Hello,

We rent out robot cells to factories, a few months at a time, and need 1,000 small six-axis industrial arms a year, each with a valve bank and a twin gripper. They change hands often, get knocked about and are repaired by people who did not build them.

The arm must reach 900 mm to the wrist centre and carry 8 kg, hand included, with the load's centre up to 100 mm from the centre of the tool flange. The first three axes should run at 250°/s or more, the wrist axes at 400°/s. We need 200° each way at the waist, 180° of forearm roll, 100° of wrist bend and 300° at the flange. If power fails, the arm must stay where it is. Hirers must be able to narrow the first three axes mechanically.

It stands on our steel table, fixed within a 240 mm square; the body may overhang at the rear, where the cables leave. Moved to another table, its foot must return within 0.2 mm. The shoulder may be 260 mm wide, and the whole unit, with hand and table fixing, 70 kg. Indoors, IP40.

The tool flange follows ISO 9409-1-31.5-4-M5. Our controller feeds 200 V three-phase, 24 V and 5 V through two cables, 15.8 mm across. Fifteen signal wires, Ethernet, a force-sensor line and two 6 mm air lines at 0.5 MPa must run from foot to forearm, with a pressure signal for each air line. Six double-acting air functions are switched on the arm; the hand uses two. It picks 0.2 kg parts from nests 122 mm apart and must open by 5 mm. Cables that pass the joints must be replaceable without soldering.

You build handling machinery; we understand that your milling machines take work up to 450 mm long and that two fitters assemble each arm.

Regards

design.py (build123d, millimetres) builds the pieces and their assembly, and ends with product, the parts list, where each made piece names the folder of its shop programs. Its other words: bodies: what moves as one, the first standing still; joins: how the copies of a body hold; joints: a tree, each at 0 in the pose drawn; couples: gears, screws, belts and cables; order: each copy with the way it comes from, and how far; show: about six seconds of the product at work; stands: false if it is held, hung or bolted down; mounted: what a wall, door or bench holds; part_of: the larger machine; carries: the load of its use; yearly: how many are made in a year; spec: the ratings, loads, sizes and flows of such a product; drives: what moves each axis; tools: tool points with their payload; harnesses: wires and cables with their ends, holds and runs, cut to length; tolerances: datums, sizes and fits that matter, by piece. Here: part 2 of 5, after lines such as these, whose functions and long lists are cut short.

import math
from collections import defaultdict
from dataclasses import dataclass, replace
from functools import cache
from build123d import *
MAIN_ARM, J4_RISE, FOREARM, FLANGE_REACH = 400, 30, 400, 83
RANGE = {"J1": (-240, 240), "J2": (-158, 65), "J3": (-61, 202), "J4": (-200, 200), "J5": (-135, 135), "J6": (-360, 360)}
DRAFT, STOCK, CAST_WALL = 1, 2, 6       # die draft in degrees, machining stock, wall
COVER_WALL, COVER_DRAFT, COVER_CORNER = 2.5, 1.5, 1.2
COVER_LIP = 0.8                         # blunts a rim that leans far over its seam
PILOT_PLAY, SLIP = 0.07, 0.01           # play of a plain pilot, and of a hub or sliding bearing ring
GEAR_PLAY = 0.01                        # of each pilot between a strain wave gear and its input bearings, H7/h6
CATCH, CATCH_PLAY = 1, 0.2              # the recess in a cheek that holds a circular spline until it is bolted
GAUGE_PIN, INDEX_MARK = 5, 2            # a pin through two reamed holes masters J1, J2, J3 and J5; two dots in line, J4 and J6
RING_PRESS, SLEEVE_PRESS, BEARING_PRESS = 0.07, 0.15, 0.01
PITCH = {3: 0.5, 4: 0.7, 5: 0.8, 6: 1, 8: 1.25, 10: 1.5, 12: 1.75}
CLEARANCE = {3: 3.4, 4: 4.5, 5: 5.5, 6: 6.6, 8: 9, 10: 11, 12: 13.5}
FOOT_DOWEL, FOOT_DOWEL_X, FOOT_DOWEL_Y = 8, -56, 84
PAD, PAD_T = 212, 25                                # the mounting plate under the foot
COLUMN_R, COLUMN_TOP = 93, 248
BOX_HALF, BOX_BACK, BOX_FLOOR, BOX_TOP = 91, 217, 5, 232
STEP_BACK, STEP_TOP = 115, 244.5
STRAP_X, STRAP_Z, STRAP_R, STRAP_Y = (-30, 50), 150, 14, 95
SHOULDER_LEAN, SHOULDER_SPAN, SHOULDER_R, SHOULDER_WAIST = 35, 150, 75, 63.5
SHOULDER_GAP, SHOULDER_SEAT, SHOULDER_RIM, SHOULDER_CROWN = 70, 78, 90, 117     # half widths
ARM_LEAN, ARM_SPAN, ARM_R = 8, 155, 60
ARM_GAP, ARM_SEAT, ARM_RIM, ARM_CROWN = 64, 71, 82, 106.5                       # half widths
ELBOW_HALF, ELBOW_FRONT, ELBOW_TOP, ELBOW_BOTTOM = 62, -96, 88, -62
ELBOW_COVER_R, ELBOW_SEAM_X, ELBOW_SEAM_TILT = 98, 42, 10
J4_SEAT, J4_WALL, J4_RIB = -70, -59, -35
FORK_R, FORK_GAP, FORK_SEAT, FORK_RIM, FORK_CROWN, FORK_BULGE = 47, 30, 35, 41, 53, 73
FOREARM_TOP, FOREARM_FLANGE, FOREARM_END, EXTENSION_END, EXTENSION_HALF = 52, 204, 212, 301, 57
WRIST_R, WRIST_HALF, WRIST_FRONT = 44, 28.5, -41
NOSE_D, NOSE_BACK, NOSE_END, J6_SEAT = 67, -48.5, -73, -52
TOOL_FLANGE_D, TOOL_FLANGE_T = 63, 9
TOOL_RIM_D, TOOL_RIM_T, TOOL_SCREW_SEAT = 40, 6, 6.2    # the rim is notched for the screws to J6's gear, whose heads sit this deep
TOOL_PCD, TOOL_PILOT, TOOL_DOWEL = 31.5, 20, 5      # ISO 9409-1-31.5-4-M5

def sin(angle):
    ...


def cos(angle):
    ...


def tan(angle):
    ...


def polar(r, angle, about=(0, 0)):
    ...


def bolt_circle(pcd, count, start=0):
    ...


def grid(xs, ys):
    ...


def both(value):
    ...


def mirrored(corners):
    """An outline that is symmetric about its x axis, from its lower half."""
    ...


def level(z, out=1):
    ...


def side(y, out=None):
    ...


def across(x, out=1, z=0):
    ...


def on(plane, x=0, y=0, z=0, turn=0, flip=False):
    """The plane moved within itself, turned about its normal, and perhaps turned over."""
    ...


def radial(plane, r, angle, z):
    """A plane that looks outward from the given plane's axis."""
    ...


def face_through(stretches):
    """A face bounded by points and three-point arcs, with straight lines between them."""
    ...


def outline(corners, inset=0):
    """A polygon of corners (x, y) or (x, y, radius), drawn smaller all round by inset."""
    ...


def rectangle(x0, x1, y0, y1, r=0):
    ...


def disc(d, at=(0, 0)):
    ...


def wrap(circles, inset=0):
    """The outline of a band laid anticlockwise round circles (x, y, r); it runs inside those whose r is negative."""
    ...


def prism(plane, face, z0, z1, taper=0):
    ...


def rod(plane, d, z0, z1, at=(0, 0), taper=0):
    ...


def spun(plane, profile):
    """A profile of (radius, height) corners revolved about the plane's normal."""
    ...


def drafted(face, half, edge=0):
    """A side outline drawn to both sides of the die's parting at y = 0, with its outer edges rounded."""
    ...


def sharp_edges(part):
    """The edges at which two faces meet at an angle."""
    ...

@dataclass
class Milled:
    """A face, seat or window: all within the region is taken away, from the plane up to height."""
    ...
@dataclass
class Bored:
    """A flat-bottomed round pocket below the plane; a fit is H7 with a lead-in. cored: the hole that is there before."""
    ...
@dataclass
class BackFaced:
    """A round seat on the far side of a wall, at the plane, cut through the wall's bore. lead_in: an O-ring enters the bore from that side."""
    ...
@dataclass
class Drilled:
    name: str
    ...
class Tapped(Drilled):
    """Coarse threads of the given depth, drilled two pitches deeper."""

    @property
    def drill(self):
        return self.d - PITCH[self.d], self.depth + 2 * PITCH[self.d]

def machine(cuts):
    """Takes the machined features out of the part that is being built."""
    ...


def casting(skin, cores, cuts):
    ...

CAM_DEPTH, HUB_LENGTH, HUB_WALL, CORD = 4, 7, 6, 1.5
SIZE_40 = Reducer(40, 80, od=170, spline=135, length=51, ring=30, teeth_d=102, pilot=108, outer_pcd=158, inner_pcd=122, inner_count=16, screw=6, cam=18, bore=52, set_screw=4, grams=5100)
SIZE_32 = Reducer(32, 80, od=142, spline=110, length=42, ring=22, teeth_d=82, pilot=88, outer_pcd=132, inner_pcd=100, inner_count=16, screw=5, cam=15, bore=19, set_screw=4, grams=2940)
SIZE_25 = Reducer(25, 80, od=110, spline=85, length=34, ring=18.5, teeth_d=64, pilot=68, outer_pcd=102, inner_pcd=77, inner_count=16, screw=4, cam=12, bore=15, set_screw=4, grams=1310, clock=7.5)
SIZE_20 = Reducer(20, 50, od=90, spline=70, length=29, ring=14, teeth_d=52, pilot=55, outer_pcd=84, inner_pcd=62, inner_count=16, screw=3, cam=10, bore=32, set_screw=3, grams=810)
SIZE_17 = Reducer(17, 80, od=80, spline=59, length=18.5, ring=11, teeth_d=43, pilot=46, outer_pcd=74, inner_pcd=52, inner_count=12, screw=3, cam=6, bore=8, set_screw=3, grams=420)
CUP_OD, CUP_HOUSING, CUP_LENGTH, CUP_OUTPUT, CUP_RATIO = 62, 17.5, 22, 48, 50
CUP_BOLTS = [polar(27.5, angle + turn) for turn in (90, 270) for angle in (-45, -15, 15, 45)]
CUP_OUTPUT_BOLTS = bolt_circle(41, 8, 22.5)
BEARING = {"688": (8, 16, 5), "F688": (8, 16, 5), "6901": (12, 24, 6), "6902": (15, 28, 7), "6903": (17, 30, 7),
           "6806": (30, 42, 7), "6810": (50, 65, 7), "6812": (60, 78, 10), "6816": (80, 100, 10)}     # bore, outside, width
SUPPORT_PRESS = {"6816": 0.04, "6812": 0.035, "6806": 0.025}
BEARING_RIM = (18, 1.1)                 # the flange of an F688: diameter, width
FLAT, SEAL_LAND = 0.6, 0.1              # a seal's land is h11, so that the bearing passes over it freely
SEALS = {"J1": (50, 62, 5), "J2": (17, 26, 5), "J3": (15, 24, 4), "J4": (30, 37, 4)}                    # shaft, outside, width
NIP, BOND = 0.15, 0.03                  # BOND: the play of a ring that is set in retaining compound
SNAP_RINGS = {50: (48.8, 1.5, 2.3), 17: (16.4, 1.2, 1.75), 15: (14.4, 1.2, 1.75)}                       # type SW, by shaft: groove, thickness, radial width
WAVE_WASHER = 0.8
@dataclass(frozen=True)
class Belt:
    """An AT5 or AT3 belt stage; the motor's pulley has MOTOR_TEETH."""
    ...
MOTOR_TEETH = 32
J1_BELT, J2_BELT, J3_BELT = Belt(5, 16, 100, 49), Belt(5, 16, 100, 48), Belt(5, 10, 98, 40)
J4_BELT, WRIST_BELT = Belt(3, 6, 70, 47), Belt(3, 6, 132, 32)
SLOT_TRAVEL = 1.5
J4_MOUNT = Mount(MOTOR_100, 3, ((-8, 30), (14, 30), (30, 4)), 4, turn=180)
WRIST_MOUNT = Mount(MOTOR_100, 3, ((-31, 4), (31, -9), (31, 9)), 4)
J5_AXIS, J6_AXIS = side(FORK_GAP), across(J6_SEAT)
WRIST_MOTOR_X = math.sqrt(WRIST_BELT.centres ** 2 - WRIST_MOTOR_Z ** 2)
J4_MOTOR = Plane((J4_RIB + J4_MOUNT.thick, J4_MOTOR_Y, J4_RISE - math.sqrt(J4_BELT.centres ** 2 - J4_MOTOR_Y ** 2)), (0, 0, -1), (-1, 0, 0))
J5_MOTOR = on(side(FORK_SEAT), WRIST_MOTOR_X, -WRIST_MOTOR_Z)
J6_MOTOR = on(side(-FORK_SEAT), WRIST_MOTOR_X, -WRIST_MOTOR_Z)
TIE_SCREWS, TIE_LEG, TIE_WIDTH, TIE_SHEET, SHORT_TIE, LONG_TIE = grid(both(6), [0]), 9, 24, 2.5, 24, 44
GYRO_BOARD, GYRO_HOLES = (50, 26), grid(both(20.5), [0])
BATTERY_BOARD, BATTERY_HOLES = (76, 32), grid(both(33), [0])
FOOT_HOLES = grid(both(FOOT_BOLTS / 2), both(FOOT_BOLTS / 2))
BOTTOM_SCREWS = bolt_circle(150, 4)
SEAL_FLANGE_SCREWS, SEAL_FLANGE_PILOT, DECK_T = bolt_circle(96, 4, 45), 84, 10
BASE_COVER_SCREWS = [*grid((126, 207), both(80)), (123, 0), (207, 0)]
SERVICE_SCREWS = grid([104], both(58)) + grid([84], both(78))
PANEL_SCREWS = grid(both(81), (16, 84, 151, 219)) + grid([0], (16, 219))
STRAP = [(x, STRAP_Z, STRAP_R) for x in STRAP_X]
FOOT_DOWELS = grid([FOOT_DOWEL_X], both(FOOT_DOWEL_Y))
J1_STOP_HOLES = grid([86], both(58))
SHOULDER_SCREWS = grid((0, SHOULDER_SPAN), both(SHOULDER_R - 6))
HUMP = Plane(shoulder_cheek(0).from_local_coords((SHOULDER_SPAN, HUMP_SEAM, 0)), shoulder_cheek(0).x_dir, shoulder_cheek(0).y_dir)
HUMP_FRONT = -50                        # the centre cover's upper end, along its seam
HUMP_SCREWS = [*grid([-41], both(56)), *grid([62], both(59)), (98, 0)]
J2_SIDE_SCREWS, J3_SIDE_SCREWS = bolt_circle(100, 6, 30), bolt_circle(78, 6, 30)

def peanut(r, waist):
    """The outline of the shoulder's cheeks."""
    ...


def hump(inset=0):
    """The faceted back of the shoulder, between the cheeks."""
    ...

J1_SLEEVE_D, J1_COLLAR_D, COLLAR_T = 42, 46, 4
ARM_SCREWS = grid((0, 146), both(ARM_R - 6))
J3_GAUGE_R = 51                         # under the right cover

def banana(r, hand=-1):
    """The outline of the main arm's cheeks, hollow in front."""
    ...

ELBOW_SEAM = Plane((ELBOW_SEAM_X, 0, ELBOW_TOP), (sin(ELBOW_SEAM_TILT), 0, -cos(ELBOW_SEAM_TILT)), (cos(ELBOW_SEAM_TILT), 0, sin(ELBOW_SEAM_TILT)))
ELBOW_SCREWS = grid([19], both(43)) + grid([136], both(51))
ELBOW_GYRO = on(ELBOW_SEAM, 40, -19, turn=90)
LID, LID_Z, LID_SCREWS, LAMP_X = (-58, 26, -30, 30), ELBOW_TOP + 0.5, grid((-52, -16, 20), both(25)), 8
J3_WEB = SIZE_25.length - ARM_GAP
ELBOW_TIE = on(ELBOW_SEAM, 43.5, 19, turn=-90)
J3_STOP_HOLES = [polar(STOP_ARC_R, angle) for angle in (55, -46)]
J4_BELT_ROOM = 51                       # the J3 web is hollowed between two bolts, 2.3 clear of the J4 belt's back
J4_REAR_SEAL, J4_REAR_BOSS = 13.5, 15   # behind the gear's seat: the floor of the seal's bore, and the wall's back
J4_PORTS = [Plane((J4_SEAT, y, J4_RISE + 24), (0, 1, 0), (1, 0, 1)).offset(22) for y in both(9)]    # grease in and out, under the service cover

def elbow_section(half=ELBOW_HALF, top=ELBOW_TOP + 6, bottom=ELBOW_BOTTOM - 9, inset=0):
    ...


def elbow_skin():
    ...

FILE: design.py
@cache
def elbow_cores():
    j4 = across(0, z=J4_RISE)
    with BuildPart() as cup:
        add(rod(Plane.XZ, SIZE_25.od - 2 * STOCK, 1.5 - J3_WEB, ELBOW_HALF + 25))
    with BuildPart() as room:
        add(prism(Plane.XZ, outline([(J4_WALL, -35, 3), (-37.5, ELBOW_BOTTOM + 6, 54), (90, ELBOW_BOTTOM + 6), (90, ELBOW_TOP - 6), (J4_WALL, ELBOW_TOP - 6, 3)]), -70, 70))
        add(prism(across(0), elbow_section(inset=5.5), -110, 110), mode=Mode.INTERSECT)
        add(prism(ELBOW_SEAM, rectangle(-20, 200, -80, 80), -7, 60), mode=Mode.SUBTRACT)
        add(prism(ELBOW_SEAM, outline(mirrored([(50, -52, 5), (126, -52, 5), (145.5, -33, 5)])), -10, 25))
        add(rod(Plane.XZ, SIZE_25.od + 9, -J3_WEB - 7, 70), mode=Mode.SUBTRACT)
        add(rod(side(J3_WEB, 1), 33, 0, 10.5), mode=Mode.SUBTRACT)
        add(rod(side(ELBOW_HALF), 89, -14, 0), mode=Mode.SUBTRACT)
        add(spun(j4, [(0, J4_WALL + 1), (J4_BELT_ROOM / 2, J4_WALL + 1), (J4_BELT_ROOM / 2, -29), (J4_BELT_ROOM / 2 - 4, -21), (0, -21)]))
        add(rod(j4, 46, J4_SEAT, J4_SEAT + J4_REAR_BOSS), mode=Mode.SUBTRACT)
        for port in J4_PORTS:
            add(rod(port, 12, -16, 0), mode=Mode.SUBTRACT)
        for point in J3_STOP_HOLES:
            add(rod(side(-ELBOW_HALF), 19, -22, 0, point), mode=Mode.SUBTRACT)
        add(prism(across(J4_RIB), outline([(-12, -70), (70, -70), (70, 2), (28, 2, 4), (28, -39, 4), (-12, -39, 4)]), -7, 1.5), mode=Mode.SUBTRACT)
        add(rod(side(ELBOW_HALF), 73, -14, 25))
        add(rod(j4, 29, -100, -50))
        add(rod(j4, SIZE_20.od - 2 * STOCK, -125, J4_SEAT - 1.5))
        add(prism(level(0), rectangle(LID[0] + 3, LID[1] - 6, -19, 19, 5), 70, 115))
    return [cup.part, room.part]


ELBOW_CUTS = [
    Bored("J3 reducer bore", side(-ELBOW_HALF), SIZE_25.od + GEAR_PLAY, ELBOW_HALF + J3_WEB, True),
    Bored("J3 input bearing seat", side(J3_WEB), BEARING["6901"][1] + SLIP, 7 + WAVE_WASHER, True),
    Tapped("J3 flexspline bolts", side(J3_WEB), SIZE_25.outer_bolts, 4, 8.5),
    Bored("support bearing seat", side(ELBOW_HALF), BEARING["6812"][1] - SUPPORT_PRESS["6812"], 11, True, 72),
    Bored("stop bolt seat", side(-ELBOW_HALF), 14, 1, points=J3_STOP_HOLES),
    Tapped("adjustable stop", side(1 - ELBOW_HALF), J3_STOP_HOLES, 8, 14),
    Drilled("J3 gauge hole", side(ELBOW_HALF), [(0, J3_GAUGE_R)], GAUGE_PIN, 8, reamed=True),
    Drilled("J4 index mark", level(ELBOW_TOP), [(ELBOW_FRONT + 4, 0)], INDEX_MARK, 1),
    Milled("front face", across(ELBOW_FRONT, -1, J4_RISE), rectangle(-100, 100, -66, 66), 3, 63),
    Bored("J4 reducer bore", across(ELBOW_FRONT, -1, J4_RISE), SIZE_20.od + GEAR_PLAY, J4_SEAT - ELBOW_FRONT, True, 28),
    Bored("J4 input bearing seat", across(J4_SEAT, -1, J4_RISE), BEARING["6806"][1] + SLIP, 8 + WAVE_WASHER, True, 28),
    Bored("J4 seal bore", across(J4_SEAT + 8 + WAVE_WASHER, -1, J4_RISE), SEALS["J4"][1], J4_REAR_SEAL - 8 - WAVE_WASHER, True, 28),
    Bored("J4 shaft passage", across(J4_SEAT + J4_REAR_SEAL, -1, J4_RISE), 33, 2.5, cored=28),
    *(Tapped("J4 grease port", port, [(0, 0)], 5, 7) for port in J4_PORTS),
    *(Drilled("J4 grease way", port, [(0, 0)], 3, 24) for port in J4_PORTS),
    Tapped("J4 flexspline bolts", across(J4_SEAT, -1, J4_RISE), SIZE_20.outer_bolts, 3, 7),
    Milled("service cover seat", level(LID_Z), rectangle(-100, 70, -40, 40), 2.5, 63),
    Tapped("service cover screws", level(LID_Z), LID_SCREWS, 3, 8),
    Milled("J4 motor plate seat", on(J4_MOTOR, z=J4_MOUNT.thick, flip=True), outline([(-24, -18, 8.5), (39, -18, 8.5), (39, 14, 8.5), (22, 39, 8.5), (-24, 39, 8.5)]), 5, 16),
    Tapped("J4 motor plate screws", on(J4_MOTOR, z=J4_MOUNT.thick, flip=True), J4_MOUNT.slots, 4, 8.5),
    Milled("back face", ELBOW_SEAM, rectangle(-40, 190, -68, 68), 3, 63),
    Tapped("cover screws", ELBOW_SEAM, ELBOW_SCREWS, 4, 9),
    Tapped("bracket screws", ELBOW_TIE, TIE_SCREWS, 4, 9),
    Tapped("gyro board screws", ELBOW_GYRO, GYRO_HOLES, 3, 8),
]


@cache
def make_elbow_housing():
    return casting(elbow_skin(), elbow_cores(), ELBOW_CUTS)


# ================================================================ forearm extension and forked forearm
EXTENSION_BOLTS, EXTENSION_FLANGE, EXTENSION_WALL = grid(both(42), both(42)), 12, 7
EXTENSION_DOWELS = grid([0], both(50))
J4_PILOT, J4_PILOT_RIM = 4, 82                                      # the rim that centres the forearm on the circular spline
J4_INDEX = Drilled("J4 index mark", level(EXTENSION_HALF + 0.5), [(EXTENSION_END - 4, 0)], INDEX_MARK, 1.5)
J4_SLEEVE_D, J4_SLEEVE_BORE, J4_COLLAR_D = 25, 22, 28
J4_FRONT_SEAL, J4_COLLAR_SEAT, J4_FRONT_BOSS = 11.5, 13, 19.5       # ahead of the circular spline: the seal's floor, the sleeve's collar, the boss's end


def octagon(half, corner, r=8):
    """The section of the forearm's root, with a faint ridge at the die's parting."""
    flat, ridge = half - corner, half + (half - corner) * tan(1.5)
    return outline(mirrored([(-half, -flat, r), (-flat, -half, r), (0, -ridge), (flat, -half, r), (half, -flat, r)]))


@cache
def extension_skin():
    # the corners widen toward the elbow, so that this end turns freely between the main arm's cheeks with J3 swung right back
    rows = [(FOREARM_END - 4, 57, 15), (FOREARM_END + 14, 57, 15), (240, 54, 17), (258, 52.5, 18), (280, 54.5, 26), (EXTENSION_END + 4, 57.5, 35)]
    with BuildPart() as part:
        loft([across(x) * octagon(half, corner) for x, half, corner in rows])
        add(drafted(rectangle(FOREARM_END - 2.5, EXTENSION_END + 3.5, -70, 70), 62), mode=Mode.INTERSECT)
        add(rod(across(EXTENSION_END), J4_PILOT_RIM + 2 * STOCK, 0, 10) & drafted(rectangle(280, EXTENSION_END + J4_PILOT + STOCK, -50, 50), 50))
    return part.part


@cache
def extension_cores():
    with BuildPart() as room:
        add(spun(across(0), [(0, 185), (43, 185), (43, 226), (46, 236), (45, 275), (42, EXTENSION_END - EXTENSION_WALL - 1, 4), (26, EXTENSION_END - EXTENSION_WALL - 1),
                             (24, EXTENSION_END - J4_FRONT_BOSS, 3), (10.75, EXTENSION_END - J4_FRONT_BOSS), (10.75, EXTENSION_END + 1.5), (33, EXTENSION_END + 1.5), (33, 330), (0, 330)]))
    return [room.part]


EXTENSION_CUTS = [
    Milled("rim face", across(EXTENSION_END + J4_PILOT), rectangle(-95, 95, -62, 62), 3, 63),
    Milled("back face", across(EXTENSION_END + 1), rectangle(-72, 72, -72, 72, 30).cut(disc(J4_PILOT_RIM)).face(), J4_PILOT - 1),
    Bored("circular spline pilot", across(EXTENSION_END + J4_PILOT), SIZE_20.spline + GEAR_PLAY, J4_PILOT, True),
    Bored("J4 front bearing seat", across(EXTENSION_END), BEARING["6806"][1] + SLIP, 7, True),
    Bored("J4 seal bore", across(EXTENSION_END - 7), SEALS["J4"][1], J4_FRONT_SEAL - 7, True),
    Bored("shaft relief", across(EXTENSION_END - J4_FRONT_SEAL), 33, J4_COLLAR_SEAT - J4_FRONT_SEAL),
    Bored("sleeve seat", across(EXTENSION_END - J4_COLLAR_SEAT), J4_COLLAR_D, COLLAR_T, True),
    Bored("sleeve passage", across(EXTENSION_END - J4_COLLAR_SEAT - COLLAR_T), J4_SLEEVE_D, 4),
    Bored("bolt flutes", across(EXTENSION_END + 1), 20, EXTENSION_END + 1 - FOREARM_END - EXTENSION_FLANGE, points=grid(both(45), both(45))),
    J4_INDEX,
    Milled("front face", across(FOREARM_END, -1), rectangle(-95, 95, -62, 62), 3, 63),
    Drilled("forearm bolts", across(FOREARM_END, -1), EXTENSION_BOLTS, CLEARANCE[5], EXTENSION_FLANGE + 1),
    Drilled("forearm dowels", across(FOREARM_END, -1), EXTENSION_DOWELS, 5, 7, reamed=True),
    Bored("circular spline bolt seats", across(EXTENSION_END - EXTENSION_WALL - STOCK, -1), 8, STOCK, points=SIZE_20.inner_bolts),
    Drilled("circular spline bolts", across(EXTENSION_END), SIZE_20.inner_bolts, CLEARANCE[3], EXTENSION_WALL + 2),
]


@cache
def make_forearm_extension():
    return casting(extension_skin(), extension_cores(), EXTENSION_CUTS)


FORK_SCREWS = [(-42, 0), *grid((0, 83), both(42)), *grid([197], both(46))]
MOUNT_SCREWS, DECK_SCREWS, MOUNT_Z = grid((156, 190), both(31)), grid([120], both(22)), FOREARM_TOP + 1
J5_GAUGE = [polar(38, 135)]                                         # under the left cover
FOREARM_TIE = on(across(FOREARM_END), 0, -19)
FOREARM_EARTH = [(194, -22)]                                        # on the bare rim under the right cover


def fork_outline(inset=0, end=FOREARM_FLANGE - 0.5):
    r, top = FORK_R - inset, FOREARM_TOP - inset
    return face_through([[(0, r), (-r, 0), (0, -r)], [(88, -r)], [(110, -top)], [(end - inset, -top)], [(end - inset, top)], [(110, top)], [(88, r)]])


def nose_room(angle, grow=0):
    """What the wrist's nose takes up at an end of J5."""
    return Rot(0, angle, 0) * rod(across(0), NOSE_D + 4 + 2 * grow, -130, NOSE_BACK + 1 + grow)


@cache
def forearm_skin():
    with BuildPart() as part:
        add(drafted(fork_outline(-FORK_RIM * tan(DRAFT), FOREARM_FLANGE + 3), FORK_RIM + 1.5))
        add(prism(across(0), octagon(EXTENSION_HALF, 15), 190, 220) & drafted(rectangle(FOREARM_FLANGE - 0.5, FOREARM_END + 2.5, -70, 70), 60))
        add(drafted(rectangle(114, FOREARM_FLANGE + 1, 45, MOUNT_Z + STOCK), 37))
    return part.part


@cache
def forearm_cores():
    inner, x = FORK_GAP + 0.5, WRIST_MOTOR_X
    with BuildPart() as fork:
        add(prism(Plane.XZ, outline(mirrored([(-70, -70), (50, -70), (66, 0, 70)])), -inner, inner))
        for angle in RANGE["J5"]:
            add(nose_room(angle))
        for hand in (-1, 1):
            add(prism(Plane.XZ, face_through([[polar(FORK_R + 0.5, hand * a) for a in (110, 75, 45)], [polar(95, hand * 45)], [polar(75, hand * 110)]]), -35, 35))
        add(rod(side(FORK_GAP), SIZE_17.spline + 7, -CATCH, 2), mode=Mode.SUBTRACT)
        add(rod(Plane.XZ, SIZE_17.pilot - 2 * STOCK, -65, 65))
    with BuildPart() as room:
        add(prism(Plane.XZ, outline(mirrored([(71, -10, 4), (105, -44, 4), (118, -45.5), (FOREARM_FLANGE, -45.5, 4)])), -29, 29))
        for hand in (-1, 1):
            add(prism(side(hand * FORK_SEAT), outline([(x - 23, -44, 3), (x + 23, -44, 3), (x + 23, -2, 3), (198, -2, 4), (198, 36, 4), (188, 44, 4), (x - 23, 44, 3)]), -8, 25))
        add(prism(level(0), rectangle(132, 197, -25, 25, 5), 40, 80))
        add(prism(across(0), rectangle(-26, 26, -9, 38, 8), 195, 240))
    return [fork.part, room.part]


FOREARM_CUTS = [
    *(cut for hand in (-1, 1) for cut in (
        Milled("cover rim", side(hand * FORK_RIM), rectangle(-85, FOREARM_FLANGE, -90, 90), 2, 63),
        Tapped("cover screws", side(hand * FORK_RIM), FORK_SCREWS, 3, 6.5),
        Bored("flange seat", side(hand * FORK_RIM), 62, FORK_RIM - FORK_SEAT, cored=40),
        Bored("J5 bore", side(hand * FORK_SEAT), SIZE_17.pilot, 7.5, True, 40))),
    *(cut for plane in (J5_MOTOR, J6_MOTOR) for cut in (
        Milled("motor plate seat", plane, WRIST_MOUNT.shape(-2), FORK_RIM - FORK_SEAT, 10),
        Tapped("motor plate screws", plane, WRIST_MOUNT.slots, 4, 7.5))),
    BackFaced("circular spline seat", J5_AXIS, SIZE_17.spline + CATCH_PLAY, SIZE_17.pilot),
    Drilled("circular spline bolts", side(FORK_SEAT), SIZE_17.inner_bolts, CLEARANCE[3], 6),
    Tapped("cross shaft carrier screws", side(-FORK_SEAT), SIZE_17.inner_bolts[::2], 3, 6),
    Drilled("J5 gauge hole", side(-FORK_RIM), J5_GAUGE, GAUGE_PIN, 13, reamed=True),
    Milled("back face", across(FOREARM_END), rectangle(-95, 95, -62, 62), 3, 63),
    Tapped("extension bolts", across(FOREARM_END), EXTENSION_BOLTS, 5, 10),
    Drilled("extension dowels", across(FOREARM_END), EXTENSION_DOWELS, 5, 6, reamed=True),
    Tapped("bracket screws", FOREARM_TIE, TIE_SCREWS, 4, 10),
    Tapped("earth screw", side(FORK_RIM), FOREARM_EARTH, 4, 9),
    Milled("connector mount seat", level(MOUNT_Z), rectangle(100, FOREARM_FLANGE - 0.5, -55, 55, 11), 6),
    Tapped("connector mount screws", level(MOUNT_Z), MOUNT_SCREWS, 3, 6.5),
    Tapped("equipment screws", level(MOUNT_Z), DECK_SCREWS, 4, 11),
]


@cache
def make_forearm():
    return casting(forearm_skin(), forearm_cores(), FOREARM_CUTS)


# ================================================================ wrist body
J5_WEB = FORK_GAP - SIZE_17.length
GREASE_FACE, GREASE_PORT, GREASE_SCREWS = level(1 - WRIST_R, -1), (-19, 2.5), grid((-33, -8), both(9))    # the port lies to the left, clear of the J5 gear's bolts
WRIST_PAD, WRIST_PADS = (30, 7), [across(WRIST_FRONT - 1, -1, z) for z in both(37.5)]   # dark bumpers over and under the nose
RETAINER_D, RETAINER_T, RETAINER_SEAL = 45, 3, 1.1      # the J6 gear holds this ring on the flange of its input bearing; an O-ring lies round it
KEYWAY, KEYWAY_LENGTH, KEYWAY_WIDTH = side(32), 8, 10   # for the stay of a rotary feed-through
GEAR_BACK = 24                          # from the mitre gears' apex to their bearings


@cache
def wrist_skin():
    r = WRIST_R + 0.5
    with BuildPart() as part:
        add(drafted(wrap([(0, 0, r), (WRIST_FRONT + 2.5, r - 3.5, 3.5), (WRIST_FRONT + 2.5, 3.5 - r, 3.5)]), WRIST_HALF, 1.5))
        add(rod(across(0), NOSE_D - 3, NOSE_BACK - 2, WRIST_FRONT + 3) & prism(Plane.XZ, rectangle(-60, 0, -40, 40), 1 - WRIST_HALF, WRIST_HALF - 1))
        add(rod(across(0), NOSE_D, -80, -40) & drafted(rectangle(NOSE_END - STOCK, NOSE_BACK, -40, 40), 36))
    return part.part


@cache
def wrist_cores():
    with BuildPart() as room:
        add(rod(side(0, 1), 56, -19, 20))
        add(prism(Plane.XZ, rectangle(-40, 3 - GEAR_BACK, -40, 40), -30, 30), mode=Mode.SUBTRACT)
        add(rod(side(0, 1), SIZE_17.od - 2 * STOCK, J5_WEB + 1.5, 50))
        add(rod(side(0, 1), 37, -50, 0))
        add(spun(across(0, -1), [(0, 10), (5.5, 10), (6, 1.5 - J6_SEAT), (CUP_OD / 2 - STOCK, 1.5 - J6_SEAT, 2), (CUP_OD / 2 - STOCK, 100), (0, 100)]))
    return [room.part]


WRIST_CUTS = [
    Bored("J5 reducer bore", side(WRIST_HALF), SIZE_17.od + GEAR_PLAY, WRIST_HALF - J5_WEB, True, 36),
    Tapped("J5 flexspline bolts", side(J5_WEB), SIZE_17.outer_bolts[:6] + SIZE_17.outer_bolts[7:], 3, 6),
    Bored("support bearing seat", side(-WRIST_HALF), BEARING["6806"][1] - SUPPORT_PRESS["6806"], 7, True, 36),
    Drilled("J5 gauge hole", side(-WRIST_HALF), J5_GAUGE, GAUGE_PIN, 7, reamed=True),
    Drilled("J6 index mark", level(-NOSE_D / 2, -1), [(NOSE_END + 3, 0)], INDEX_MARK, 0.5),
    Milled("keyway", KEYWAY, rectangle(NOSE_END - 9, NOSE_END + KEYWAY_LENGTH, *both(KEYWAY_WIDTH / 2), 3.2), 2, 6),
    Milled("nose face", across(NOSE_END, -1), rectangle(-70, 70, -40, 40), 2.5, 63),
    Bored("J6 reducer bore", across(NOSE_END, -1), CUP_OD + GEAR_PLAY, J6_SEAT - NOSE_END, True, 10),
    Bored("O-ring recess", across(J6_SEAT, -1), RETAINER_D + 4.2, RETAINER_SEAL, cored=10),
    Bored("retainer recess", across(J6_SEAT + RETAINER_SEAL, -1), RETAINER_D + 0.2, RETAINER_T - RETAINER_SEAL, cored=10),
    Bored("J6 input bearing seat", across(J6_SEAT + RETAINER_T, -1), BEARING["688"][1] + SLIP, WAVE_WASHER - J6_SEAT - RETAINER_T - GEAR_BACK, True),
    Bored("J6 input shaft passage", across(WAVE_WASHER - GEAR_BACK, -1), 13, 3),
    Tapped("J6 reducer bolts", across(J6_SEAT, -1), CUP_BOLTS, 3, 8.5),
    Milled("grease cover seat", GREASE_FACE, rectangle(-47, 20, -42, 42, 11), 5),
    Drilled("grease port", GREASE_FACE, [GREASE_PORT], 10, 28),
    Bored("O-ring recess", GREASE_FACE, 15, 1.2, points=[GREASE_PORT]),
    Tapped("grease cover screws", GREASE_FACE, GREASE_SCREWS, 3, 5.5),
]


@cache
def make_wrist_body():
    return casting(wrist_skin(), wrist_cores(), WRIST_CUTS)


# ================================================================ moulded covers, each on its seam at z = 0
@dataclass
class Cover:
    """shape(inset) gives the outside or the hollow. Each screw (x, y, seat height, angle) sits in a notch that opens toward its angle."""
    shape: object
    screws: list
    screw: int
    corner: float = 0                   # the radius at which the notches' walls meet the skin inside

    def notch(self, x, y, angle, r):
        return wrap([(x, y, r), (*polar(20, angle, (x, y)), r)])

    def outside(self):
        with BuildPart() as part:
            add(self.shape(0))
            for x, y, seat, angle in self.screws:
                add(prism(level(seat + 50, -1), self.notch(x, -y, -angle, self.screw + 0.5 + 50 * tan(1)), 0, 50, taper=1), mode=Mode.SUBTRACT)
                add(spun(on(Plane.XY, x, y), [(0, 0), (CLEARANCE[self.screw] / 2, 0), (CLEARANCE[self.screw] / 2 + seat * tan(0.6), seat), (0, seat)]), mode=Mode.SUBTRACT)
        return part.part

    def hollow(self):
        with BuildPart() as part:
            add(self.shape(COVER_WALL))
            for x, y, seat, angle in self.screws:
                cup = seat - COVER_WALL if seat > 5 else -2
                add(prism(level(cup + 60, -1), self.notch(x, -y, -angle, self.screw + 2.5 + 60 * tan(1)), 0, 60, taper=1), mode=Mode.SUBTRACT)
                if cup > 0:
                    add(prism(level(seat, -1), self.notch(x, -y, -angle, self.screw + 0.3), 0, seat + 2, taper=1), mode=Mode.SUBTRACT)
            if self.corner:
                fillet([e for e in sharp_edges(part.part) if max(v.Z for v in e.vertices()) > 0], self.corner)
        return part.part

    def moulding(self):
        with BuildPart() as part:
            add(self.outside())
            add(self.hollow(), mode=Mode.SUBTRACT)
        return part.part


def crowned(rim, crown, wall_height, height, inset):
    """A drafted wall, a rounded shoulder and a gentle slope up to a flat crown. rim(shrink) gives the outline."""
    low, knee = -bool(inset), wall_height - 0.8 * inset
    with BuildPart() as part:
        loft([level(z) * rim(inset + z * tan(COVER_DRAFT)) for z in (low, knee)] + [level(height - inset) * crown], ruled=True)
        fillet(part.edges().filter_by_position(Axis.Z, knee - 0.01, knee + 0.01), 6 - inset)
    return part.part


def shoulder_cover_shape(inset):
    return crowned(lambda s: peanut(SHOULDER_R - s, SHOULDER_WAIST - s), peanut(50, 48), 20, SHOULDER_CROWN - SHOULDER_RIM, inset)


def arm_cover_shape(hand):
    return lambda inset: crowned(lambda s: banana(ARM_R - s, hand), banana(45, hand), 20, ARM_CROWN - ARM_RIM, inset)


def centre_cover_shape(inset):
    with BuildPart() as part:
        add(HUMP.to_local_coords(hump(inset)))
        add(prism(Plane.XY, rectangle(HUMP_FRONT + inset, 150, -90, 90), -bool(inset), 70, taper=3), mode=Mode.INTERSECT)
        if not inset:
            split(bisect_by=level(COVER_LIP))
            extrude(part.faces().sort_by(Axis.Z)[0], COVER_LIP)
    return part.part


def elbow_cover_shape(inset):
    length = (ELBOW_TOP - ELBOW_BOTTOM) / cos(ELBOW_SEAM_TILT) - 1
    rim = mirrored([(0, -36, 20), (28.5, -ELBOW_HALF + 0.3, 20), (length, -ELBOW_HALF + 0.3, 14)])
    with BuildPart() as part:
        add(prism(Plane.XY, outline(rim, inset - 12 * tan(3)), -12, 60, taper=3))
        add(ELBOW_SEAM.to_local_coords(rod(Plane((0, 0, 0), (-1, 0, 0), (0, 1, 0)), 2 * (ELBOW_COVER_R + 10 - inset), -80, 80, (10, 0))), mode=Mode.INTERSECT)
        fillet(part.faces().filter_by(GeomType.CYLINDER).sort_by(SortBy.AREA)[-1].edges(), 11 - inset)
        split(bisect_by=level(-bool(inset)))
    return part.part


def forearm_cover_shape(inset):
    crown, bulge = FORK_CROWN - FORK_RIM, FORK_BULGE - FORK_RIM
    rim = lambda flank, end: mirrored([(end - FORK_R, flank - FORK_R, FORK_R - flank - 0.5), (88, flank - FORK_R, 30), (110, flank - FOREARM_TOP, 30), (FOREARM_FLANGE - 0.5 - end, flank - FOREARM_TOP, 7)])
    plan = [(-60, -10), (220, -10), (220, 14), (136, bulge + 0.5, 40), (107, bulge - 1, 60), (14, crown, 60), (-60, crown)]
    with BuildPart() as recess:
        add(prism(level(crown - inset + 30.1, -1), outline([(14, -8), (FORK_STEP + 1, -8, 4), (FORK_STEP + 1, -70), (14, -70)], -inset), 0, 30, taper=2)
            & prism(Plane.XZ, outline([(10, 14), (30, crown - 1), (130, crown - 1), (130, 50), (10, 50)], -inset), -80, 0))
        if not inset:
            fillet([e for e in sharp_edges(recess.part) if max(v.Z for v in e.vertices()) < crown + 3 and e.center().X > 15 and e.center().Y < 60], COVER_CORNER)
    with BuildPart() as part:
        loft([level(z) * outline(rim(flank, z * tan(2)), inset) for z, flank in ((-bool(inset), 0), (18, 4.5), (bulge + 5, 17))])
        add(prism(Plane.XZ, outline(plan, inset), -70, 70), mode=Mode.INTERSECT)
        fillet([e for e in sharp_edges(part.part) if min(v.Z for v in e.vertices()) > 1], 4.5 - inset)
        add(recess.part, mode=Mode.SUBTRACT)
        if inset:
            fillet([e for e in sharp_edges(part.part) if e.center().Z > crown and e.center().Y < 10], 0.8)
    return part.part


FORK_STEP, SOCKET_WINDOW, SOCKET_DEPTH = 107, (16.3, 14.8), 19      # for a snap-in keystone body, 16 x 14.5
FORK_SOCKET = Plane((FORK_STEP + 0.2, 24, 21), (0, 1, 0), (-cos(2), 0, sin(2)))
SHOULDER_COVER = Cover(shoulder_cover_shape, [(x, y, 14, math.copysign(90, y)) for x, y in SHOULDER_SCREWS], 4)
ARM_COVERS = {hand: Cover(arm_cover_shape(hand), [(x, y, 14, math.copysign(90, y)) for x, y in ARM_SCREWS], 4) for hand in (-1, 1)}
CENTRE_COVER = Cover(centre_cover_shape, [(x, y, 3, math.copysign(90, y) if y else 0) for x, y in HUMP_SCREWS], 4)
ELBOW_COVER = Cover(elbow_cover_shape, [(x, y, 3, math.copysign(135 if x < 50 else 90, y)) for x, y in ELBOW_SCREWS], 4, COVER_CORNER)
FOREARM_COVER = Cover(forearm_cover_shape, [(x, y, 7, math.copysign(45 if x > 150 else 90, y) if y else 180) for x, y in FORK_SCREWS], 3)


def socket_window(reach):
    w, h = SOCKET_WINDOW
    return prism(Plane(FORK_SOCKET.origin, (0, 1, 0), (-1, 0, 0)), rectangle(-w / 2, w / 2, -h / 2, h / 2), -COVER_WALL - 0.7, reach)


@cache
def make_shoulder_side_cover():
    return SHOULDER_COVER.moulding()


@cache
def make_shoulder_centre_cover():
    return CENTRE_COVER.moulding()


@cache
def make_left_arm_cover():
    return ARM_COVERS[-1].moulding()


@cache
def make_right_arm_cover():
    return ARM_COVERS[1].moulding()


@cache
def make_elbow_cover():
    return ELBOW_COVER.moulding()


@cache
def make_forearm_cover():
    with BuildPart() as part:
        add(FOREARM_COVER.moulding())
        add(socket_window(1), mode=Mode.SUBTRACT)
    return part.part


# ================================================================ turned pieces
@dataclass
class Turned:
    """A round piece from z = start upward. outside and inside: steps (diameter, z where it ends). groove: (root diameter, z, width), for an O-ring or a snap ring."""
    start: float
    outside: list
    inside: list = ()
    groove: tuple = ()
    cuts: list = ()

    @property
    def end(self):
        return self.outside[-1][1]

    def contour(self, steps, way):
        """Corners (r, z) along the steps, with a chamfer on each edge but those of a thin ring; way is 1 outside and -1 inside."""
        points, z = [], self.start
        for k, (d, to) in enumerate(steps):
            drops = [way * (d - steps[j][0]) if 0 <= j < len(steps) else (self.end - self.start) / 4 for j in (k - 1, k + 1)]
            points += [(d / 2 - way * EDGE, z), (d / 2, z + EDGE)] if drops[0] > 0.8 else [(d / 2, z)]
            points += [(d / 2, to - EDGE), (d / 2 - way * EDGE, to)] if drops[1] > 0.8 else [(d / 2, to)]
            z = to
        return points

    def part(self, gaps=None):
        bore = self.contour(self.inside, -1) or [(0, self.start), (0, self.end)]
        with BuildPart() as part:
            with BuildSketch(Plane.XZ):
                add(outline(self.contour(self.outside, 1) + bore[::-1]))
                if self.groove:
                    with Locations((self.groove[0] / 2, self.groove[1])):
                        Rectangle(CORD, self.groove[2], align=Align.MIN, mode=Mode.SUBTRACT)
            revolve(axis=Axis.Z)
            if gaps:
                add(gaps, mode=Mode.SUBTRACT)
            machine(self.cuts)
        return part.part

EDGE, GROOVE, SQUEEZED = 0.3, 2, 1.2


def groove_in(bore, z):
    return bore - 2 * SQUEEZED, z, GROOVE


def snap_groove(shaft, z):
    return SNAP_RINGS[shaft][0], z, round(SNAP_RINGS[shaft][1] + 0.1, 1)


def flat(d, z, length=7):
    """The flat that a set screw bears on."""
    return Milled("flat", radial(Plane.XY, d / 2 - FLAT, 0, z), rectangle(-length / 2, length / 2, -14, 14, 3.2), FLAT + 0.1, 6)


def flange_holes(z, thick, points, screw):
    return [Drilled("bolt holes", level(z), points, CLEARANCE[screw], thick + 0.5)]


J1_BEARING, FLANGE_BEARING = (-1, 6), (0.5, 7.5)        # the two faces of the locating bearing on J1, and on J2 and J3
CUP_SCREWS, CLAMP_SCREWS, SEAL_WASHER = bolt_circle(74, 4), bolt_circle(41, 4), 1
CLAMP_THREADS = Tapped("clamp screws", level(FLANGE_BEARING[0] + NIP, -1), CLAMP_SCREWS, 3, 7)
J1_CUP = Turned(-3, [(SEAL_FLANGE_PILOT - GEAR_PLAY, J1_BEARING[1] - NIP)], [(61, J1_BEARING[0]), (65 + SLIP, J1_BEARING[1] - NIP)], (), [Tapped("flange screws", level(J1_BEARING[1] - NIP), CUP_SCREWS, 3, 10)])
J1_SEAL_FLANGE = Turned(J1_BEARING[1], [(SEAL_FLANGE_PILOT - GEAR_PLAY, DECK_T), (106, 14)], [(SEALS["J1"][1], 13), (52, 14)], groove_in(SEAL_FLANGE_PILOT, 7),
                        flange_holes(14, 4, SEAL_FLANGE_SCREWS, 4) + flange_holes(14, 8, CUP_SCREWS, 3))
J2_FLANGE = Turned(-2, [(SIZE_32.pilot - GEAR_PLAY, 8), (110, 12), (36, 15.5)], [(54, FLANGE_BEARING[0] + NIP), (30 + SLIP, FLANGE_BEARING[1]), (SEALS["J2"][1], 14.5), (19, 15.5)],
                   groove_in(SIZE_32.pilot, 2.5), [*flange_holes(12, 4, SIZE_32.inner_bolts, 5), CLAMP_THREADS])
J3_FLANGE = Turned(-2, [(SIZE_25.pilot - GEAR_PLAY, 7), (87, 11), (34, 14.5)], [(54, FLANGE_BEARING[0] + NIP), (28 + SLIP, FLANGE_BEARING[1]), (SEALS["J3"][1], 13.5), (17, 14.5)],
                   groove_in(SIZE_25.pilot, 2), [*flange_holes(11, 4, SIZE_25.inner_bolts, 4), CLAMP_THREADS])
# the wrist's bearings are pressed by their inner rings only. In each of these two flanges the outer ring that the thrust pushes against the shoulder
# is set in retaining compound, which also seals its seat, and the other floats on a wave washer
J5_FLANGE = Turned(-1.5, [(SIZE_17.pilot - GEAR_PLAY, 5), (59, 7.5), (24, 10.5)], [(16 + SLIP, 3.5 + WAVE_WASHER), (12.5, 5.5), (16 + BOND, 10.5)], groove_in(SIZE_17.pilot, 1.2), flange_holes(7.5, 2.5, SIZE_17.inner_bolts, 3))
CROSS_BEARING, J6_BEARINGS = GEAR_BACK - FORK_GAP, (RETAINER_T - BEARING_RIM[1], -J6_SEAT - GEAR_BACK - 5)
RETAINER = Turned(0, [(RETAINER_D, RETAINER_T)], [(14, J6_BEARINGS[0]), (BEARING_RIM[0] + 0.4, RETAINER_T)])
# the support bearings' inner rings float on these three spigots, 1 to 2 clear of the step, as each gear's own bearing locates its link
J6_CARRIER = Turned(-8.5, [(30 - SLIP, -0.5), (SIZE_17.pilot - PILOT_PLAY, 5), (59, 7.5), (24, 10.5)], [(16 + BOND, CROSS_BEARING + 5), (12.5, 5.5 - WAVE_WASHER), (16 + SLIP, 10.5)],
                    groove_in(30, -6), flange_holes(7.5, 2.5, SIZE_17.inner_bolts[::2], 3))
J2_SIDE_PLATE = Turned(-13, [(80 - SLIP, -1), (SIZE_32.pilot - PILOT_PLAY, 8), (110, 12)], [(72, 12)], (), flange_holes(12, 4, J2_SIDE_SCREWS, 5))
J3_SIDE_PLATE = Turned(-13, [(60 - SLIP, -1), (SIZE_25.pilot - PILOT_PLAY, 7), (87, 11)], [(54, 11)], (), flange_holes(11, 4, J3_SIDE_SCREWS, 4))
# acetal sleeves keep the harness off the metal; each collar is shut in between its seat and the end of the hollow shaft
J1_COLLAR_Z = -SIZE_40.length - 8 - WAVE_WASHER
J1_SLEEVE = Turned(-69, [(J1_SLEEVE_D - 0.5, J1_COLLAR_Z - COLLAR_T), (J1_COLLAR_D + SLEEVE_PRESS, J1_COLLAR_Z), (J1_SLEEVE_D - 0.5, 50)], [(37, 50)])
J4_COLLAR_Z = -SIZE_20.length - J4_COLLAR_SEAT
J4_SLEEVE = Turned(-SIZE_20.length - J4_FRONT_BOSS - 0.5, [(J4_SLEEVE_D - 0.5, J4_COLLAR_Z - COLLAR_T), (J4_COLLAR_D + SLEEVE_PRESS, J4_COLLAR_Z), (J4_SLEEVE_D - 0.5, 33)], [(J4_SLEEVE_BORE, 33)])
TOOL_HOLES, TOOL_DOWEL_AT = bolt_circle(TOOL_PCD, 4, 45), [(0, TOOL_PCD / 2)]
TOOL_FLANGE = Turned(-TOOL_FLANGE_T, [(TOOL_FLANGE_D, -TOOL_RIM_T), (TOOL_RIM_D, 0)], [(TOOL_PILOT, 0)], (), [
    *flange_holes(0, TOOL_FLANGE_T, CUP_OUTPUT_BOLTS, 3), Bored("counterbores", level(0), 6, TOOL_SCREW_SEAT, points=CUP_OUTPUT_BOLTS),
    Tapped("tool screws", level(0), TOOL_HOLES, 5, TOOL_FLANGE_T + 2), Drilled("tool dowel", level(0), TOOL_DOWEL_AT, TOOL_DOWEL, TOOL_FLANGE_T + 1, reamed=True),
    Drilled("J6 index mark", radial(Plane.XY, TOOL_FLANGE_D / 2, -90, -(TOOL_FLANGE_T + TOOL_RIM_T) / 2), [(0, 0)], INDEX_MARK, 1)])


@dataclass
class Pulley:
    """Turned from toothed AT bar: teeth about z = middle, a hub up to z = hub_end, and two set screws at right angles. A motor's pulley has seats for two guide rings."""
    belt: Belt
    teeth: int
    bore: float
    middle: float
    hub: float
    hub_end: float
    screw: int
    screw_z: float
    ringed: bool = False

    @property
    def od(self):
        return self.belt.outside(self.teeth)

    @property
    def section(self):
        """Corners (x, y, radius) of the toothed bar: 50 degree grooves, on whose floors the belt's teeth seat."""
        (floor, depth, tip), r = AT_GROOVE[self.belt.pitch], self.od / 2
        mouth = floor / 2 + depth * tan(25)
        groove = mirrored([(math.sqrt(r * r - mouth * mouth), -mouth, tip), (r - depth, -floor / 2)])
        turns = [360 * (k + 0.5) / self.teeth for k in range(self.teeth)]
        return [(x * cos(a) - y * sin(a), x * sin(a) + y * cos(a), *radius) for a in turns for x, y, *radius in groove]

    @property
    def faces(self):
        half = self.belt.width / 2 + (1 if self.ringed or self.belt.pitch == 3 else 0.5)
        return self.middle - half, self.middle + half

    @property
    def screwed(self):
        """The diameter at which the set screws go in."""
        return self.od if self.faces[0] < self.screw_z < self.faces[1] else self.hub

    @property
    def blank(self):
        low, high = self.faces
        if self.ringed:
            start, steps = low - RING_T, [(self.hub + RING_PRESS, low), (self.od, high), (self.hub + RING_PRESS, high + RING_T), (self.hub - 0.6, self.hub_end)]
        elif self.hub_end > high:
            start, steps = low, [(self.od, high), (self.hub, self.hub_end)]
        else:
            start, steps = self.hub_end, [(self.hub, low), (self.od, high)]
        return Turned(start, steps, [(self.bore, steps[-1][1])], (), set_screw_holes(self.screwed / 2, self.bore, self.screw_z, self.screw))

    def part(self):
        with BuildPart() as gaps:
            with BuildSketch(level(self.faces[0])):
                Circle(self.od / 2 + 1)
                add(outline(self.section), mode=Mode.SUBTRACT)
            extrude(amount=self.faces[1] - self.faces[0])
        return self.blank.part(gaps.part)


def half_gap(r, pitch_r, teeth, shift=0):
    """Half the angle between two 20 degree involute teeth at radius r."""
    involute = lambda a: math.tan(a) - a
    pressure = math.acos(min(1, pitch_r * cos(20) / r))
    return math.degrees((math.pi / 2 - 2 * shift * tan(20)) / teeth - involute(math.radians(20)) + involute(pressure))


def set_screw_holes(r, bore, z, screw):
    return [Tapped("set screw", radial(Plane.XY, r, angle, z), [(0, 0)], screw, r - bore / 2 + 3 * PITCH[screw]) for angle in SET_SCREW_ANGLES]


RING_T, SET_SCREW_ANGLES = 1.2, (0, -90)
AT_GROOVE = {5: (2.6, 1.2, 0.5), 3: (1.5, 1, 0.25)}     # AT5 and AT3: floor width, depth, radius of the tips
LARGE_MOTOR_PULLEY = Pulley(J2_BELT, MOTOR_TEETH, bore=19, middle=18.5, hub=40, hub_end=35.5, screw=5, screw_z=31.5, ringed=True)
J3_MOTOR_PULLEY = Pulley(J3_BELT, MOTOR_TEETH, bore=14, middle=15, hub=40, hub_end=31, screw=5, screw_z=26.5, ringed=True)
SMALL_MOTOR_PULLEY = Pulley(WRIST_BELT, MOTOR_TEETH, bore=8, middle=10.5, hub=23, hub_end=22, screw=3, screw_z=18.8, ringed=True)
J1_PULLEY = Pulley(J1_BELT, J1_BELT.driven, bore=48, middle=29.5, hub=64, hub_end=46, screw=5, screw_z=42)
J2_PULLEY = Pulley(J2_BELT, J2_BELT.driven, bore=16, middle=26.5, hub=34, hub_end=43, screw=5, screw_z=39)
J3_PULLEY = Pulley(J3_BELT, J3_BELT.driven, bore=14, middle=22, hub=32, hub_end=37.5, screw=5, screw_z=32.5)
J4_PULLEY = Pulley(J4_BELT, J4_BELT.driven, bore=29.5, middle=27.5, hub=39, hub_end=16.5, screw=3, screw_z=20)
WRIST_PULLEY = Pulley(WRIST_BELT, WRIST_BELT.driven, bore=8, middle=15.5, hub=10.5, hub_end=10.5, screw=3, screw_z=15.5)
LARGE_RING, SMALL_RING = Turned(0, [(54, RING_T)], [(40, RING_T)]), Turned(0, [(34, RING_T)], [(23, RING_T)])

J1_SHAFT = Turned(-59, [(50 + BEARING_PRESS, -52), (52 - SLIP, -CAM_DEPTH), (54, J1_BEARING[0]), (50 + BEARING_PRESS, J1_BEARING[1]), (50 - SEAL_LAND, 21), (48 - SLIP, 47)], [(43, 47)],
                  snap_groove(50, J1_BEARING[1]), [flat(52, SIZE_40.hub_z), flat(48, J1_PULLEY.screw_z)])
J2_SHAFT = Turned(-50, [(15 + BEARING_PRESS, -43), (19 - SLIP, -CAM_DEPTH), (21, FLANGE_BEARING[0]), (17 + BEARING_PRESS, FLANGE_BEARING[1]), (17 - SEAL_LAND, 18), (16 - SLIP, 43)], (),
                  snap_groove(17, FLANGE_BEARING[1]), [flat(19, SIZE_32.hub_z), flat(16, J2_PULLEY.screw_z + 1, 9)])
J3_SHAFT = Turned(-41, [(12 + BEARING_PRESS, -35), (15 - SLIP, -CAM_DEPTH), (19, FLANGE_BEARING[0]), (15 + BEARING_PRESS, FLANGE_BEARING[1]), (15 - SEAL_LAND, 16.5), (14 - SLIP, 37.5)], (),
                  snap_groove(15, FLANGE_BEARING[1]), [flat(15, SIZE_25.hub_z), flat(14, J3_PULLEY.screw_z)])
J4_SHAFT = Turned(J4_COLLAR_Z + 1, [(30 - SEAL_LAND, -36), (30 + BEARING_PRESS, -29), (33.5, -25), (32 - SLIP, 1), (30 + BEARING_PRESS, 8), (30 - SEAL_LAND, 16.5), (J4_PULLEY.bore - SLIP, 31.5)], [(J4_SLEEVE_D + 1, 31.5)], (),
                  [flat(32, -SIZE_20.length - SIZE_20.hub_z), flat(J4_PULLEY.bore, J4_PULLEY.screw_z + 0.5)])
HUB_SEAT, RING_SEAT = 8 - SLIP, 8 + BEARING_PRESS / 2       # on the wrist's shafts
J5_SHAFT = Turned(-17, [(HUB_SEAT, -1.5), (RING_SEAT, 3.5), (10.5, 5.5), (RING_SEAT, 10.5), (HUB_SEAT, 19.5)], cuts=[flat(8, SIZE_17.hub_z - 1, 8), flat(8, WRIST_PULLEY.screw_z + 1, 8)])
GEAR_SCREW_Z, CUP_HUB_Z = -16.5, -9
J6_CROSS_SHAFT = Turned(-21, [(HUB_SEAT, CROSS_BEARING), (RING_SEAT, CROSS_BEARING + 5), (10.5, 5.5), (RING_SEAT, 10.5), (HUB_SEAT, 19.5)], cuts=[flat(8, -FORK_GAP - GEAR_SCREW_Z), flat(8, WRIST_PULLEY.screw_z + 1, 8)])
J6_SHAFT = Turned(-12, [(HUB_SEAT, J6_BEARINGS[0]), (RING_SEAT, J6_BEARINGS[0] + 5), (10.5, J6_BEARINGS[1]), (RING_SEAT, J6_BEARINGS[1] + 5), (HUB_SEAT, 43)],
                  cuts=[flat(8, CUP_HUB_Z - 0.5, 8), flat(8, GEAR_SCREW_Z - J6_SEAT)])

# mitre gear, its cone's apex at the origin; a shim behind it, picked at assembly, sets the mesh; its spiral teeth are drawn straight
GEAR_MODULE, GEAR_TEETH, GEAR_BACKLASH, GEAR_BORE, GEAR_HUB, GEAR_SHIM = 1, 20, 0.04, 8, 16, 4
GEAR_BLANK = [(GEAR_BORE / 2, GEAR_SHIM - GEAR_BACK), (GEAR_HUB / 2, GEAR_SHIM - GEAR_BACK), (GEAR_HUB / 2, -12), (10.7, -9.3), (7.3, -6.35), (GEAR_BORE / 2, -6.35)]
GEAR_SECTIONS = (0.5, 1.2)              # shares of the cone distance


def gear_flank(share):
    """One flank of the tooth gap, root to tip, as (height over the pitch cone, half width)."""
    cone, teeth = GEAR_MODULE * GEAR_TEETH / 2 / cos(45), GEAR_TEETH / cos(45)
    points = [polar(cone + h * GEAR_MODULE, half_gap(cone + h * GEAR_MODULE, cone, teeth)) for h in (-1.2, -0.5, 0, 0.5, 1.1)]
    return [((x - cone) * share, (y + GEAR_BACKLASH / 2) * share) for x, y in points]


def gear_section(share):
    r = GEAR_MODULE * GEAR_TEETH / 2 * share
    return Plane((r, 0, -r), (1, 0, 1), (1, 0, -1))


def make_mitre_gear():
    with BuildPart() as gap:
        loft([gear_section(s) * outline(mirrored([(h, -w) for h, w in gear_flank(s)])) for s in GEAR_SECTIONS], ruled=True)
    with BuildPart() as part:
        revolve(Plane.XZ * outline(GEAR_BLANK), Axis.Z)
        with PolarLocations(0, GEAR_TEETH, 90 / GEAR_TEETH):
            add(gap.part, mode=Mode.SUBTRACT)
        machine(set_screw_holes(GEAR_HUB / 2, GEAR_BORE, GEAR_SCREW_Z, 3))
    return part.part


def make_j1_bearing_cup():
    return J1_CUP.part()


def make_j6_bearing_retainer():
    return RETAINER.part()


def make_j1_seal_flange():
    return J1_SEAL_FLANGE.part()


def make_j2_bearing_flange():
    return J2_FLANGE.part()


def make_j3_bearing_flange():
    return J3_FLANGE.part()


def make_j5_bearing_flange():
    return J5_FLANGE.part()


def make_cross_shaft_carrier():
    return J6_CARRIER.part()


def make_j2_side_plate():
    return J2_SIDE_PLATE.part()


def make_j3_side_plate():
    return J3_SIDE_PLATE.part()


def make_j1_cable_sleeve():
    return J1_SLEEVE.part()


def make_j4_cable_sleeve():
    return J4_SLEEVE.part()


def make_tool_flange():
    return TOOL_FLANGE.part()


def make_j1_input_shaft():
    return J1_SHAFT.part()


def make_j2_input_shaft():
    return J2_SHAFT.part()


def make_j3_input_shaft():
    return J3_SHAFT.part()


def make_j4_input_shaft():
    return J4_SHAFT.part()


def make_j5_input_shaft():
    return J5_SHAFT.part()


def make_j6_input_shaft():
    return J6_SHAFT.part()


def make_j6_cross_shaft():
    return J6_CROSS_SHAFT.part()


def make_large_guide_ring():
    return LARGE_RING.part()


def make_small_guide_ring():
    return SMALL_RING.part()


def make_large_motor_pulley():
    return LARGE_MOTOR_PULLEY.part()


def make_j3_motor_pulley():
    return J3_MOTOR_PULLEY.part()


def make_small_motor_pulley():
    return SMALL_MOTOR_PULLEY.part()


def make_j1_pulley():
    return J1_PULLEY.part()


def make_j2_pulley():
    return J2_PULLEY.part()


def make_j3_pulley():
    return J3_PULLEY.part()


def make_j4_pulley():
    return J4_PULLEY.part()


def make_wrist_pulley():
    return WRIST_PULLEY.part()


# ================================================================ sheet pieces, each from z = 0 to its thickness
@dataclass
class Plate:
    """A laser-cut blank. holes: (diameter, points); windows: faces; cuts: what is drilled and tapped afterwards."""
    face: Face
    thick: float
    holes: list = ()
    windows: list = ()
    cuts: list = ()

    def blank(self):
        with BuildSketch() as sketch:
            add(self.face)
            for d, points in self.holes:
                with Locations(*points):
                    Circle(d / 2, mode=Mode.SUBTRACT)
            for window in self.windows:
                add(window, mode=Mode.SUBTRACT)
        return sketch.sketch.face()

    def part(self):
        with BuildPart() as part:
            extrude(self.blank(), self.thick, (0, 0, 1))
            machine(self.cuts)
        return part.part


@dataclass
class Angle(Plate):
    """A blank bent up square, at a radius of one thickness, so that the leg's inner face stands at y = leg.
    The leg is as wide as the foot; its window is (width, from height, to height)."""
    leg: float = 0
    height: float = 0
    window: tuple = ()

    def part(self):
        t, box = self.thick, self.face.bounding_box()
        section = [(box.min.Y, 0), (self.leg + t, 0, 2 * t), (self.leg + t, self.height), (self.leg, self.height), (self.leg, t, t), (box.min.Y, t)]
        with BuildPart() as part:
            extrude(across(box.min.X) * outline(section), box.size.X)
            for d, points in self.holes:
                with Locations(*points):
                    Hole(d / 2, t + 1)
            if self.window:
                width, low, high = self.window
                extrude(Plane.XZ * rectangle(-width / 2, width / 2, low, high, 1.5), -self.leg - 2 * t, mode=Mode.SUBTRACT)
            machine(self.cuts)
        return part.part


def through_threads(name, thick, points, d):
    return Tapped(name, level(thick), points, d, thick + 2 * PITCH[d])


def centred(size, at=(0, 0), r=0):
    return rectangle(at[0] - size[0] / 2, at[0] + size[0] / 2, at[1] - size[1] / 2, at[1] + size[1] / 2, r)


def motor_plate(mount):
    r = CLEARANCE[mount.screw] / 2
    slots = [wrap([(x - SLOT_TRAVEL, y, r), (x + SLOT_TRAVEL, y, r)]) for x, y in mount.slots]
    threads = through_threads("motor screws", mount.thick, bolt_circle(mount.motor.pcd, 4, 45 + mount.turn), mount.motor.screw)
    return Plate(mount.shape(), mount.thick, [(mount.motor.pilot + 0.3, [(0, 0)])], slots, [threads])


# the connector plate, seen from behind
PANEL_T, DSUB_WINDOW, DSUB_SCREWS = 2.5, (28.8, 11.4), grid(both(16.65), [0])  # IEC 60807-3, D-sub shell size A
GLANDS, AIR_PORTS = grid([-50], (110, 72)), grid(both(52), [33])
PANEL_DSUBS, PANEL_SOCKETS = grid([-50], (178, 152)), grid((-58, -34), [201])
SUB_PLATE_SCREWS, CLINCH_HOLE = grid((-70, -22), (48.5, 133.5)), 5.4
BATTERY_BOARD_AT, BATTERY_AT, BATTERY_SCREWS = (57, 100), (30, 196), grid(both(31), [0])
PANEL_INSIDE, EARTH_STUD = across(BOX_BACK), (4, 125)
SUB_PLATE_STUD, STRAP_STUD = (-27, 91), (12, 52)                    # a wire between these bonds the glands' plate
GLAND_WINDOW = [(-69, 53.5, 10), (-31, 53.5, 10), (-31, 83, 2), (-20, 83, 5), (-20, 99, 5), (-31, 99, 2), (-31, 128.5, 10), (-69, 128.5, 10)]
BATTERY_BOARD_SEAT, BATTERY_SEAT = on(PANEL_INSIDE, *BATTERY_BOARD_AT, turn=90, flip=True), on(PANEL_INSIDE, *BATTERY_AT, flip=True)
PANEL_M3 = ([(x + u, y) for x, y in PANEL_DSUBS for u, _ in DSUB_SCREWS] + [(BATTERY_BOARD_AT[0], BATTERY_BOARD_AT[1] + u) for u, _ in BATTERY_HOLES]
            + [(BATTERY_AT[0] + u, BATTERY_AT[1]) for u, _ in BATTERY_SCREWS])
CONNECTOR_PLATE = Plate(rectangle(-89, 89, 8, BOX_TOP - 0.5, 4), PANEL_T, [(CLEARANCE[4], PANEL_SCREWS), (14.4, AIR_PORTS), (CLINCH_HOLE, SUB_PLATE_SCREWS)],
                        [outline(GLAND_WINDOW), *(centred(DSUB_WINDOW, p, 2) for p in PANEL_DSUBS), *(centred(SOCKET_WINDOW, p, 0.5) for p in PANEL_SOCKETS)],
                        [through_threads("earth stud", PANEL_T, [EARTH_STUD], 4), through_threads("socket and board screws", PANEL_T, PANEL_M3, 3),
                         Drilled("flush stud", level(PANEL_T), [STRAP_STUD], 4, PANEL_T + 1)])
SUB_PLATE = Plate(rectangle(-75.5, -16.5, 43, 139, 3), PANEL_T, [(CLEARANCE[4], SUB_PLATE_SCREWS), (25.4, GLANDS)], cuts=[Drilled("flush stud", level(PANEL_T), [SUB_PLATE_STUD], 4, PANEL_T + 1)])
BASE_COVER = Plate(rectangle(STEP_BACK + 1, BOX_BACK + PANEL_T, -89, 89, 3), 2, [(CLEARANCE[4], BASE_COVER_SCREWS)])
SERVICE_COVER = Plate(rectangle(76, STEP_BACK - 1, -86, 86, 3), 1.5, [(CLEARANCE[4], SERVICE_SCREWS), (CLEARANCE[10], J1_STOP_HOLES), (2 * COLUMN_R + 3, [(0, 0)])])
BOTTOM_COVER = Plate(disc(161), PANEL_T, [(CLEARANCE[4], BOTTOM_SCREWS)])
# the plate's own bolts and pins lie under the recess in the foot; the pin holes are reamed to 10 together with the table
TABLE_HOLES, TABLE_PINS = grid(both(46), both(46)), grid(both(60), [0])
MOUNTING_PLATE = Plate(centred((PAD, PAD), r=3), PAD_T, cuts=[through_threads("foot bolts", PAD_T, FOOT_HOLES, 12), Drilled("foot dowels", level(PAD_T), FOOT_DOWELS, FOOT_DOWEL, 14, reamed=True),
                                                              Drilled("table bolts", level(PAD_T), TABLE_HOLES, CLEARANCE[12], PAD_T + 1), Bored("table bolt seats", level(PAD_T), 20, 13, points=TABLE_HOLES),
                                                              Drilled("table pins", level(PAD_T), TABLE_PINS, 9.8, PAD_T + 1)])
STRAP_PLATE = Plate(wrap(STRAP, 1.5), 3, [(CLEARANCE[8], grid(STRAP_X, [STRAP_Z]))])
ELBOW_LID = Plate(rectangle(*LID, 4), 1.5, [(CLEARANCE[3], LID_SCREWS), (12.3, [(LAMP_X, 0)])])
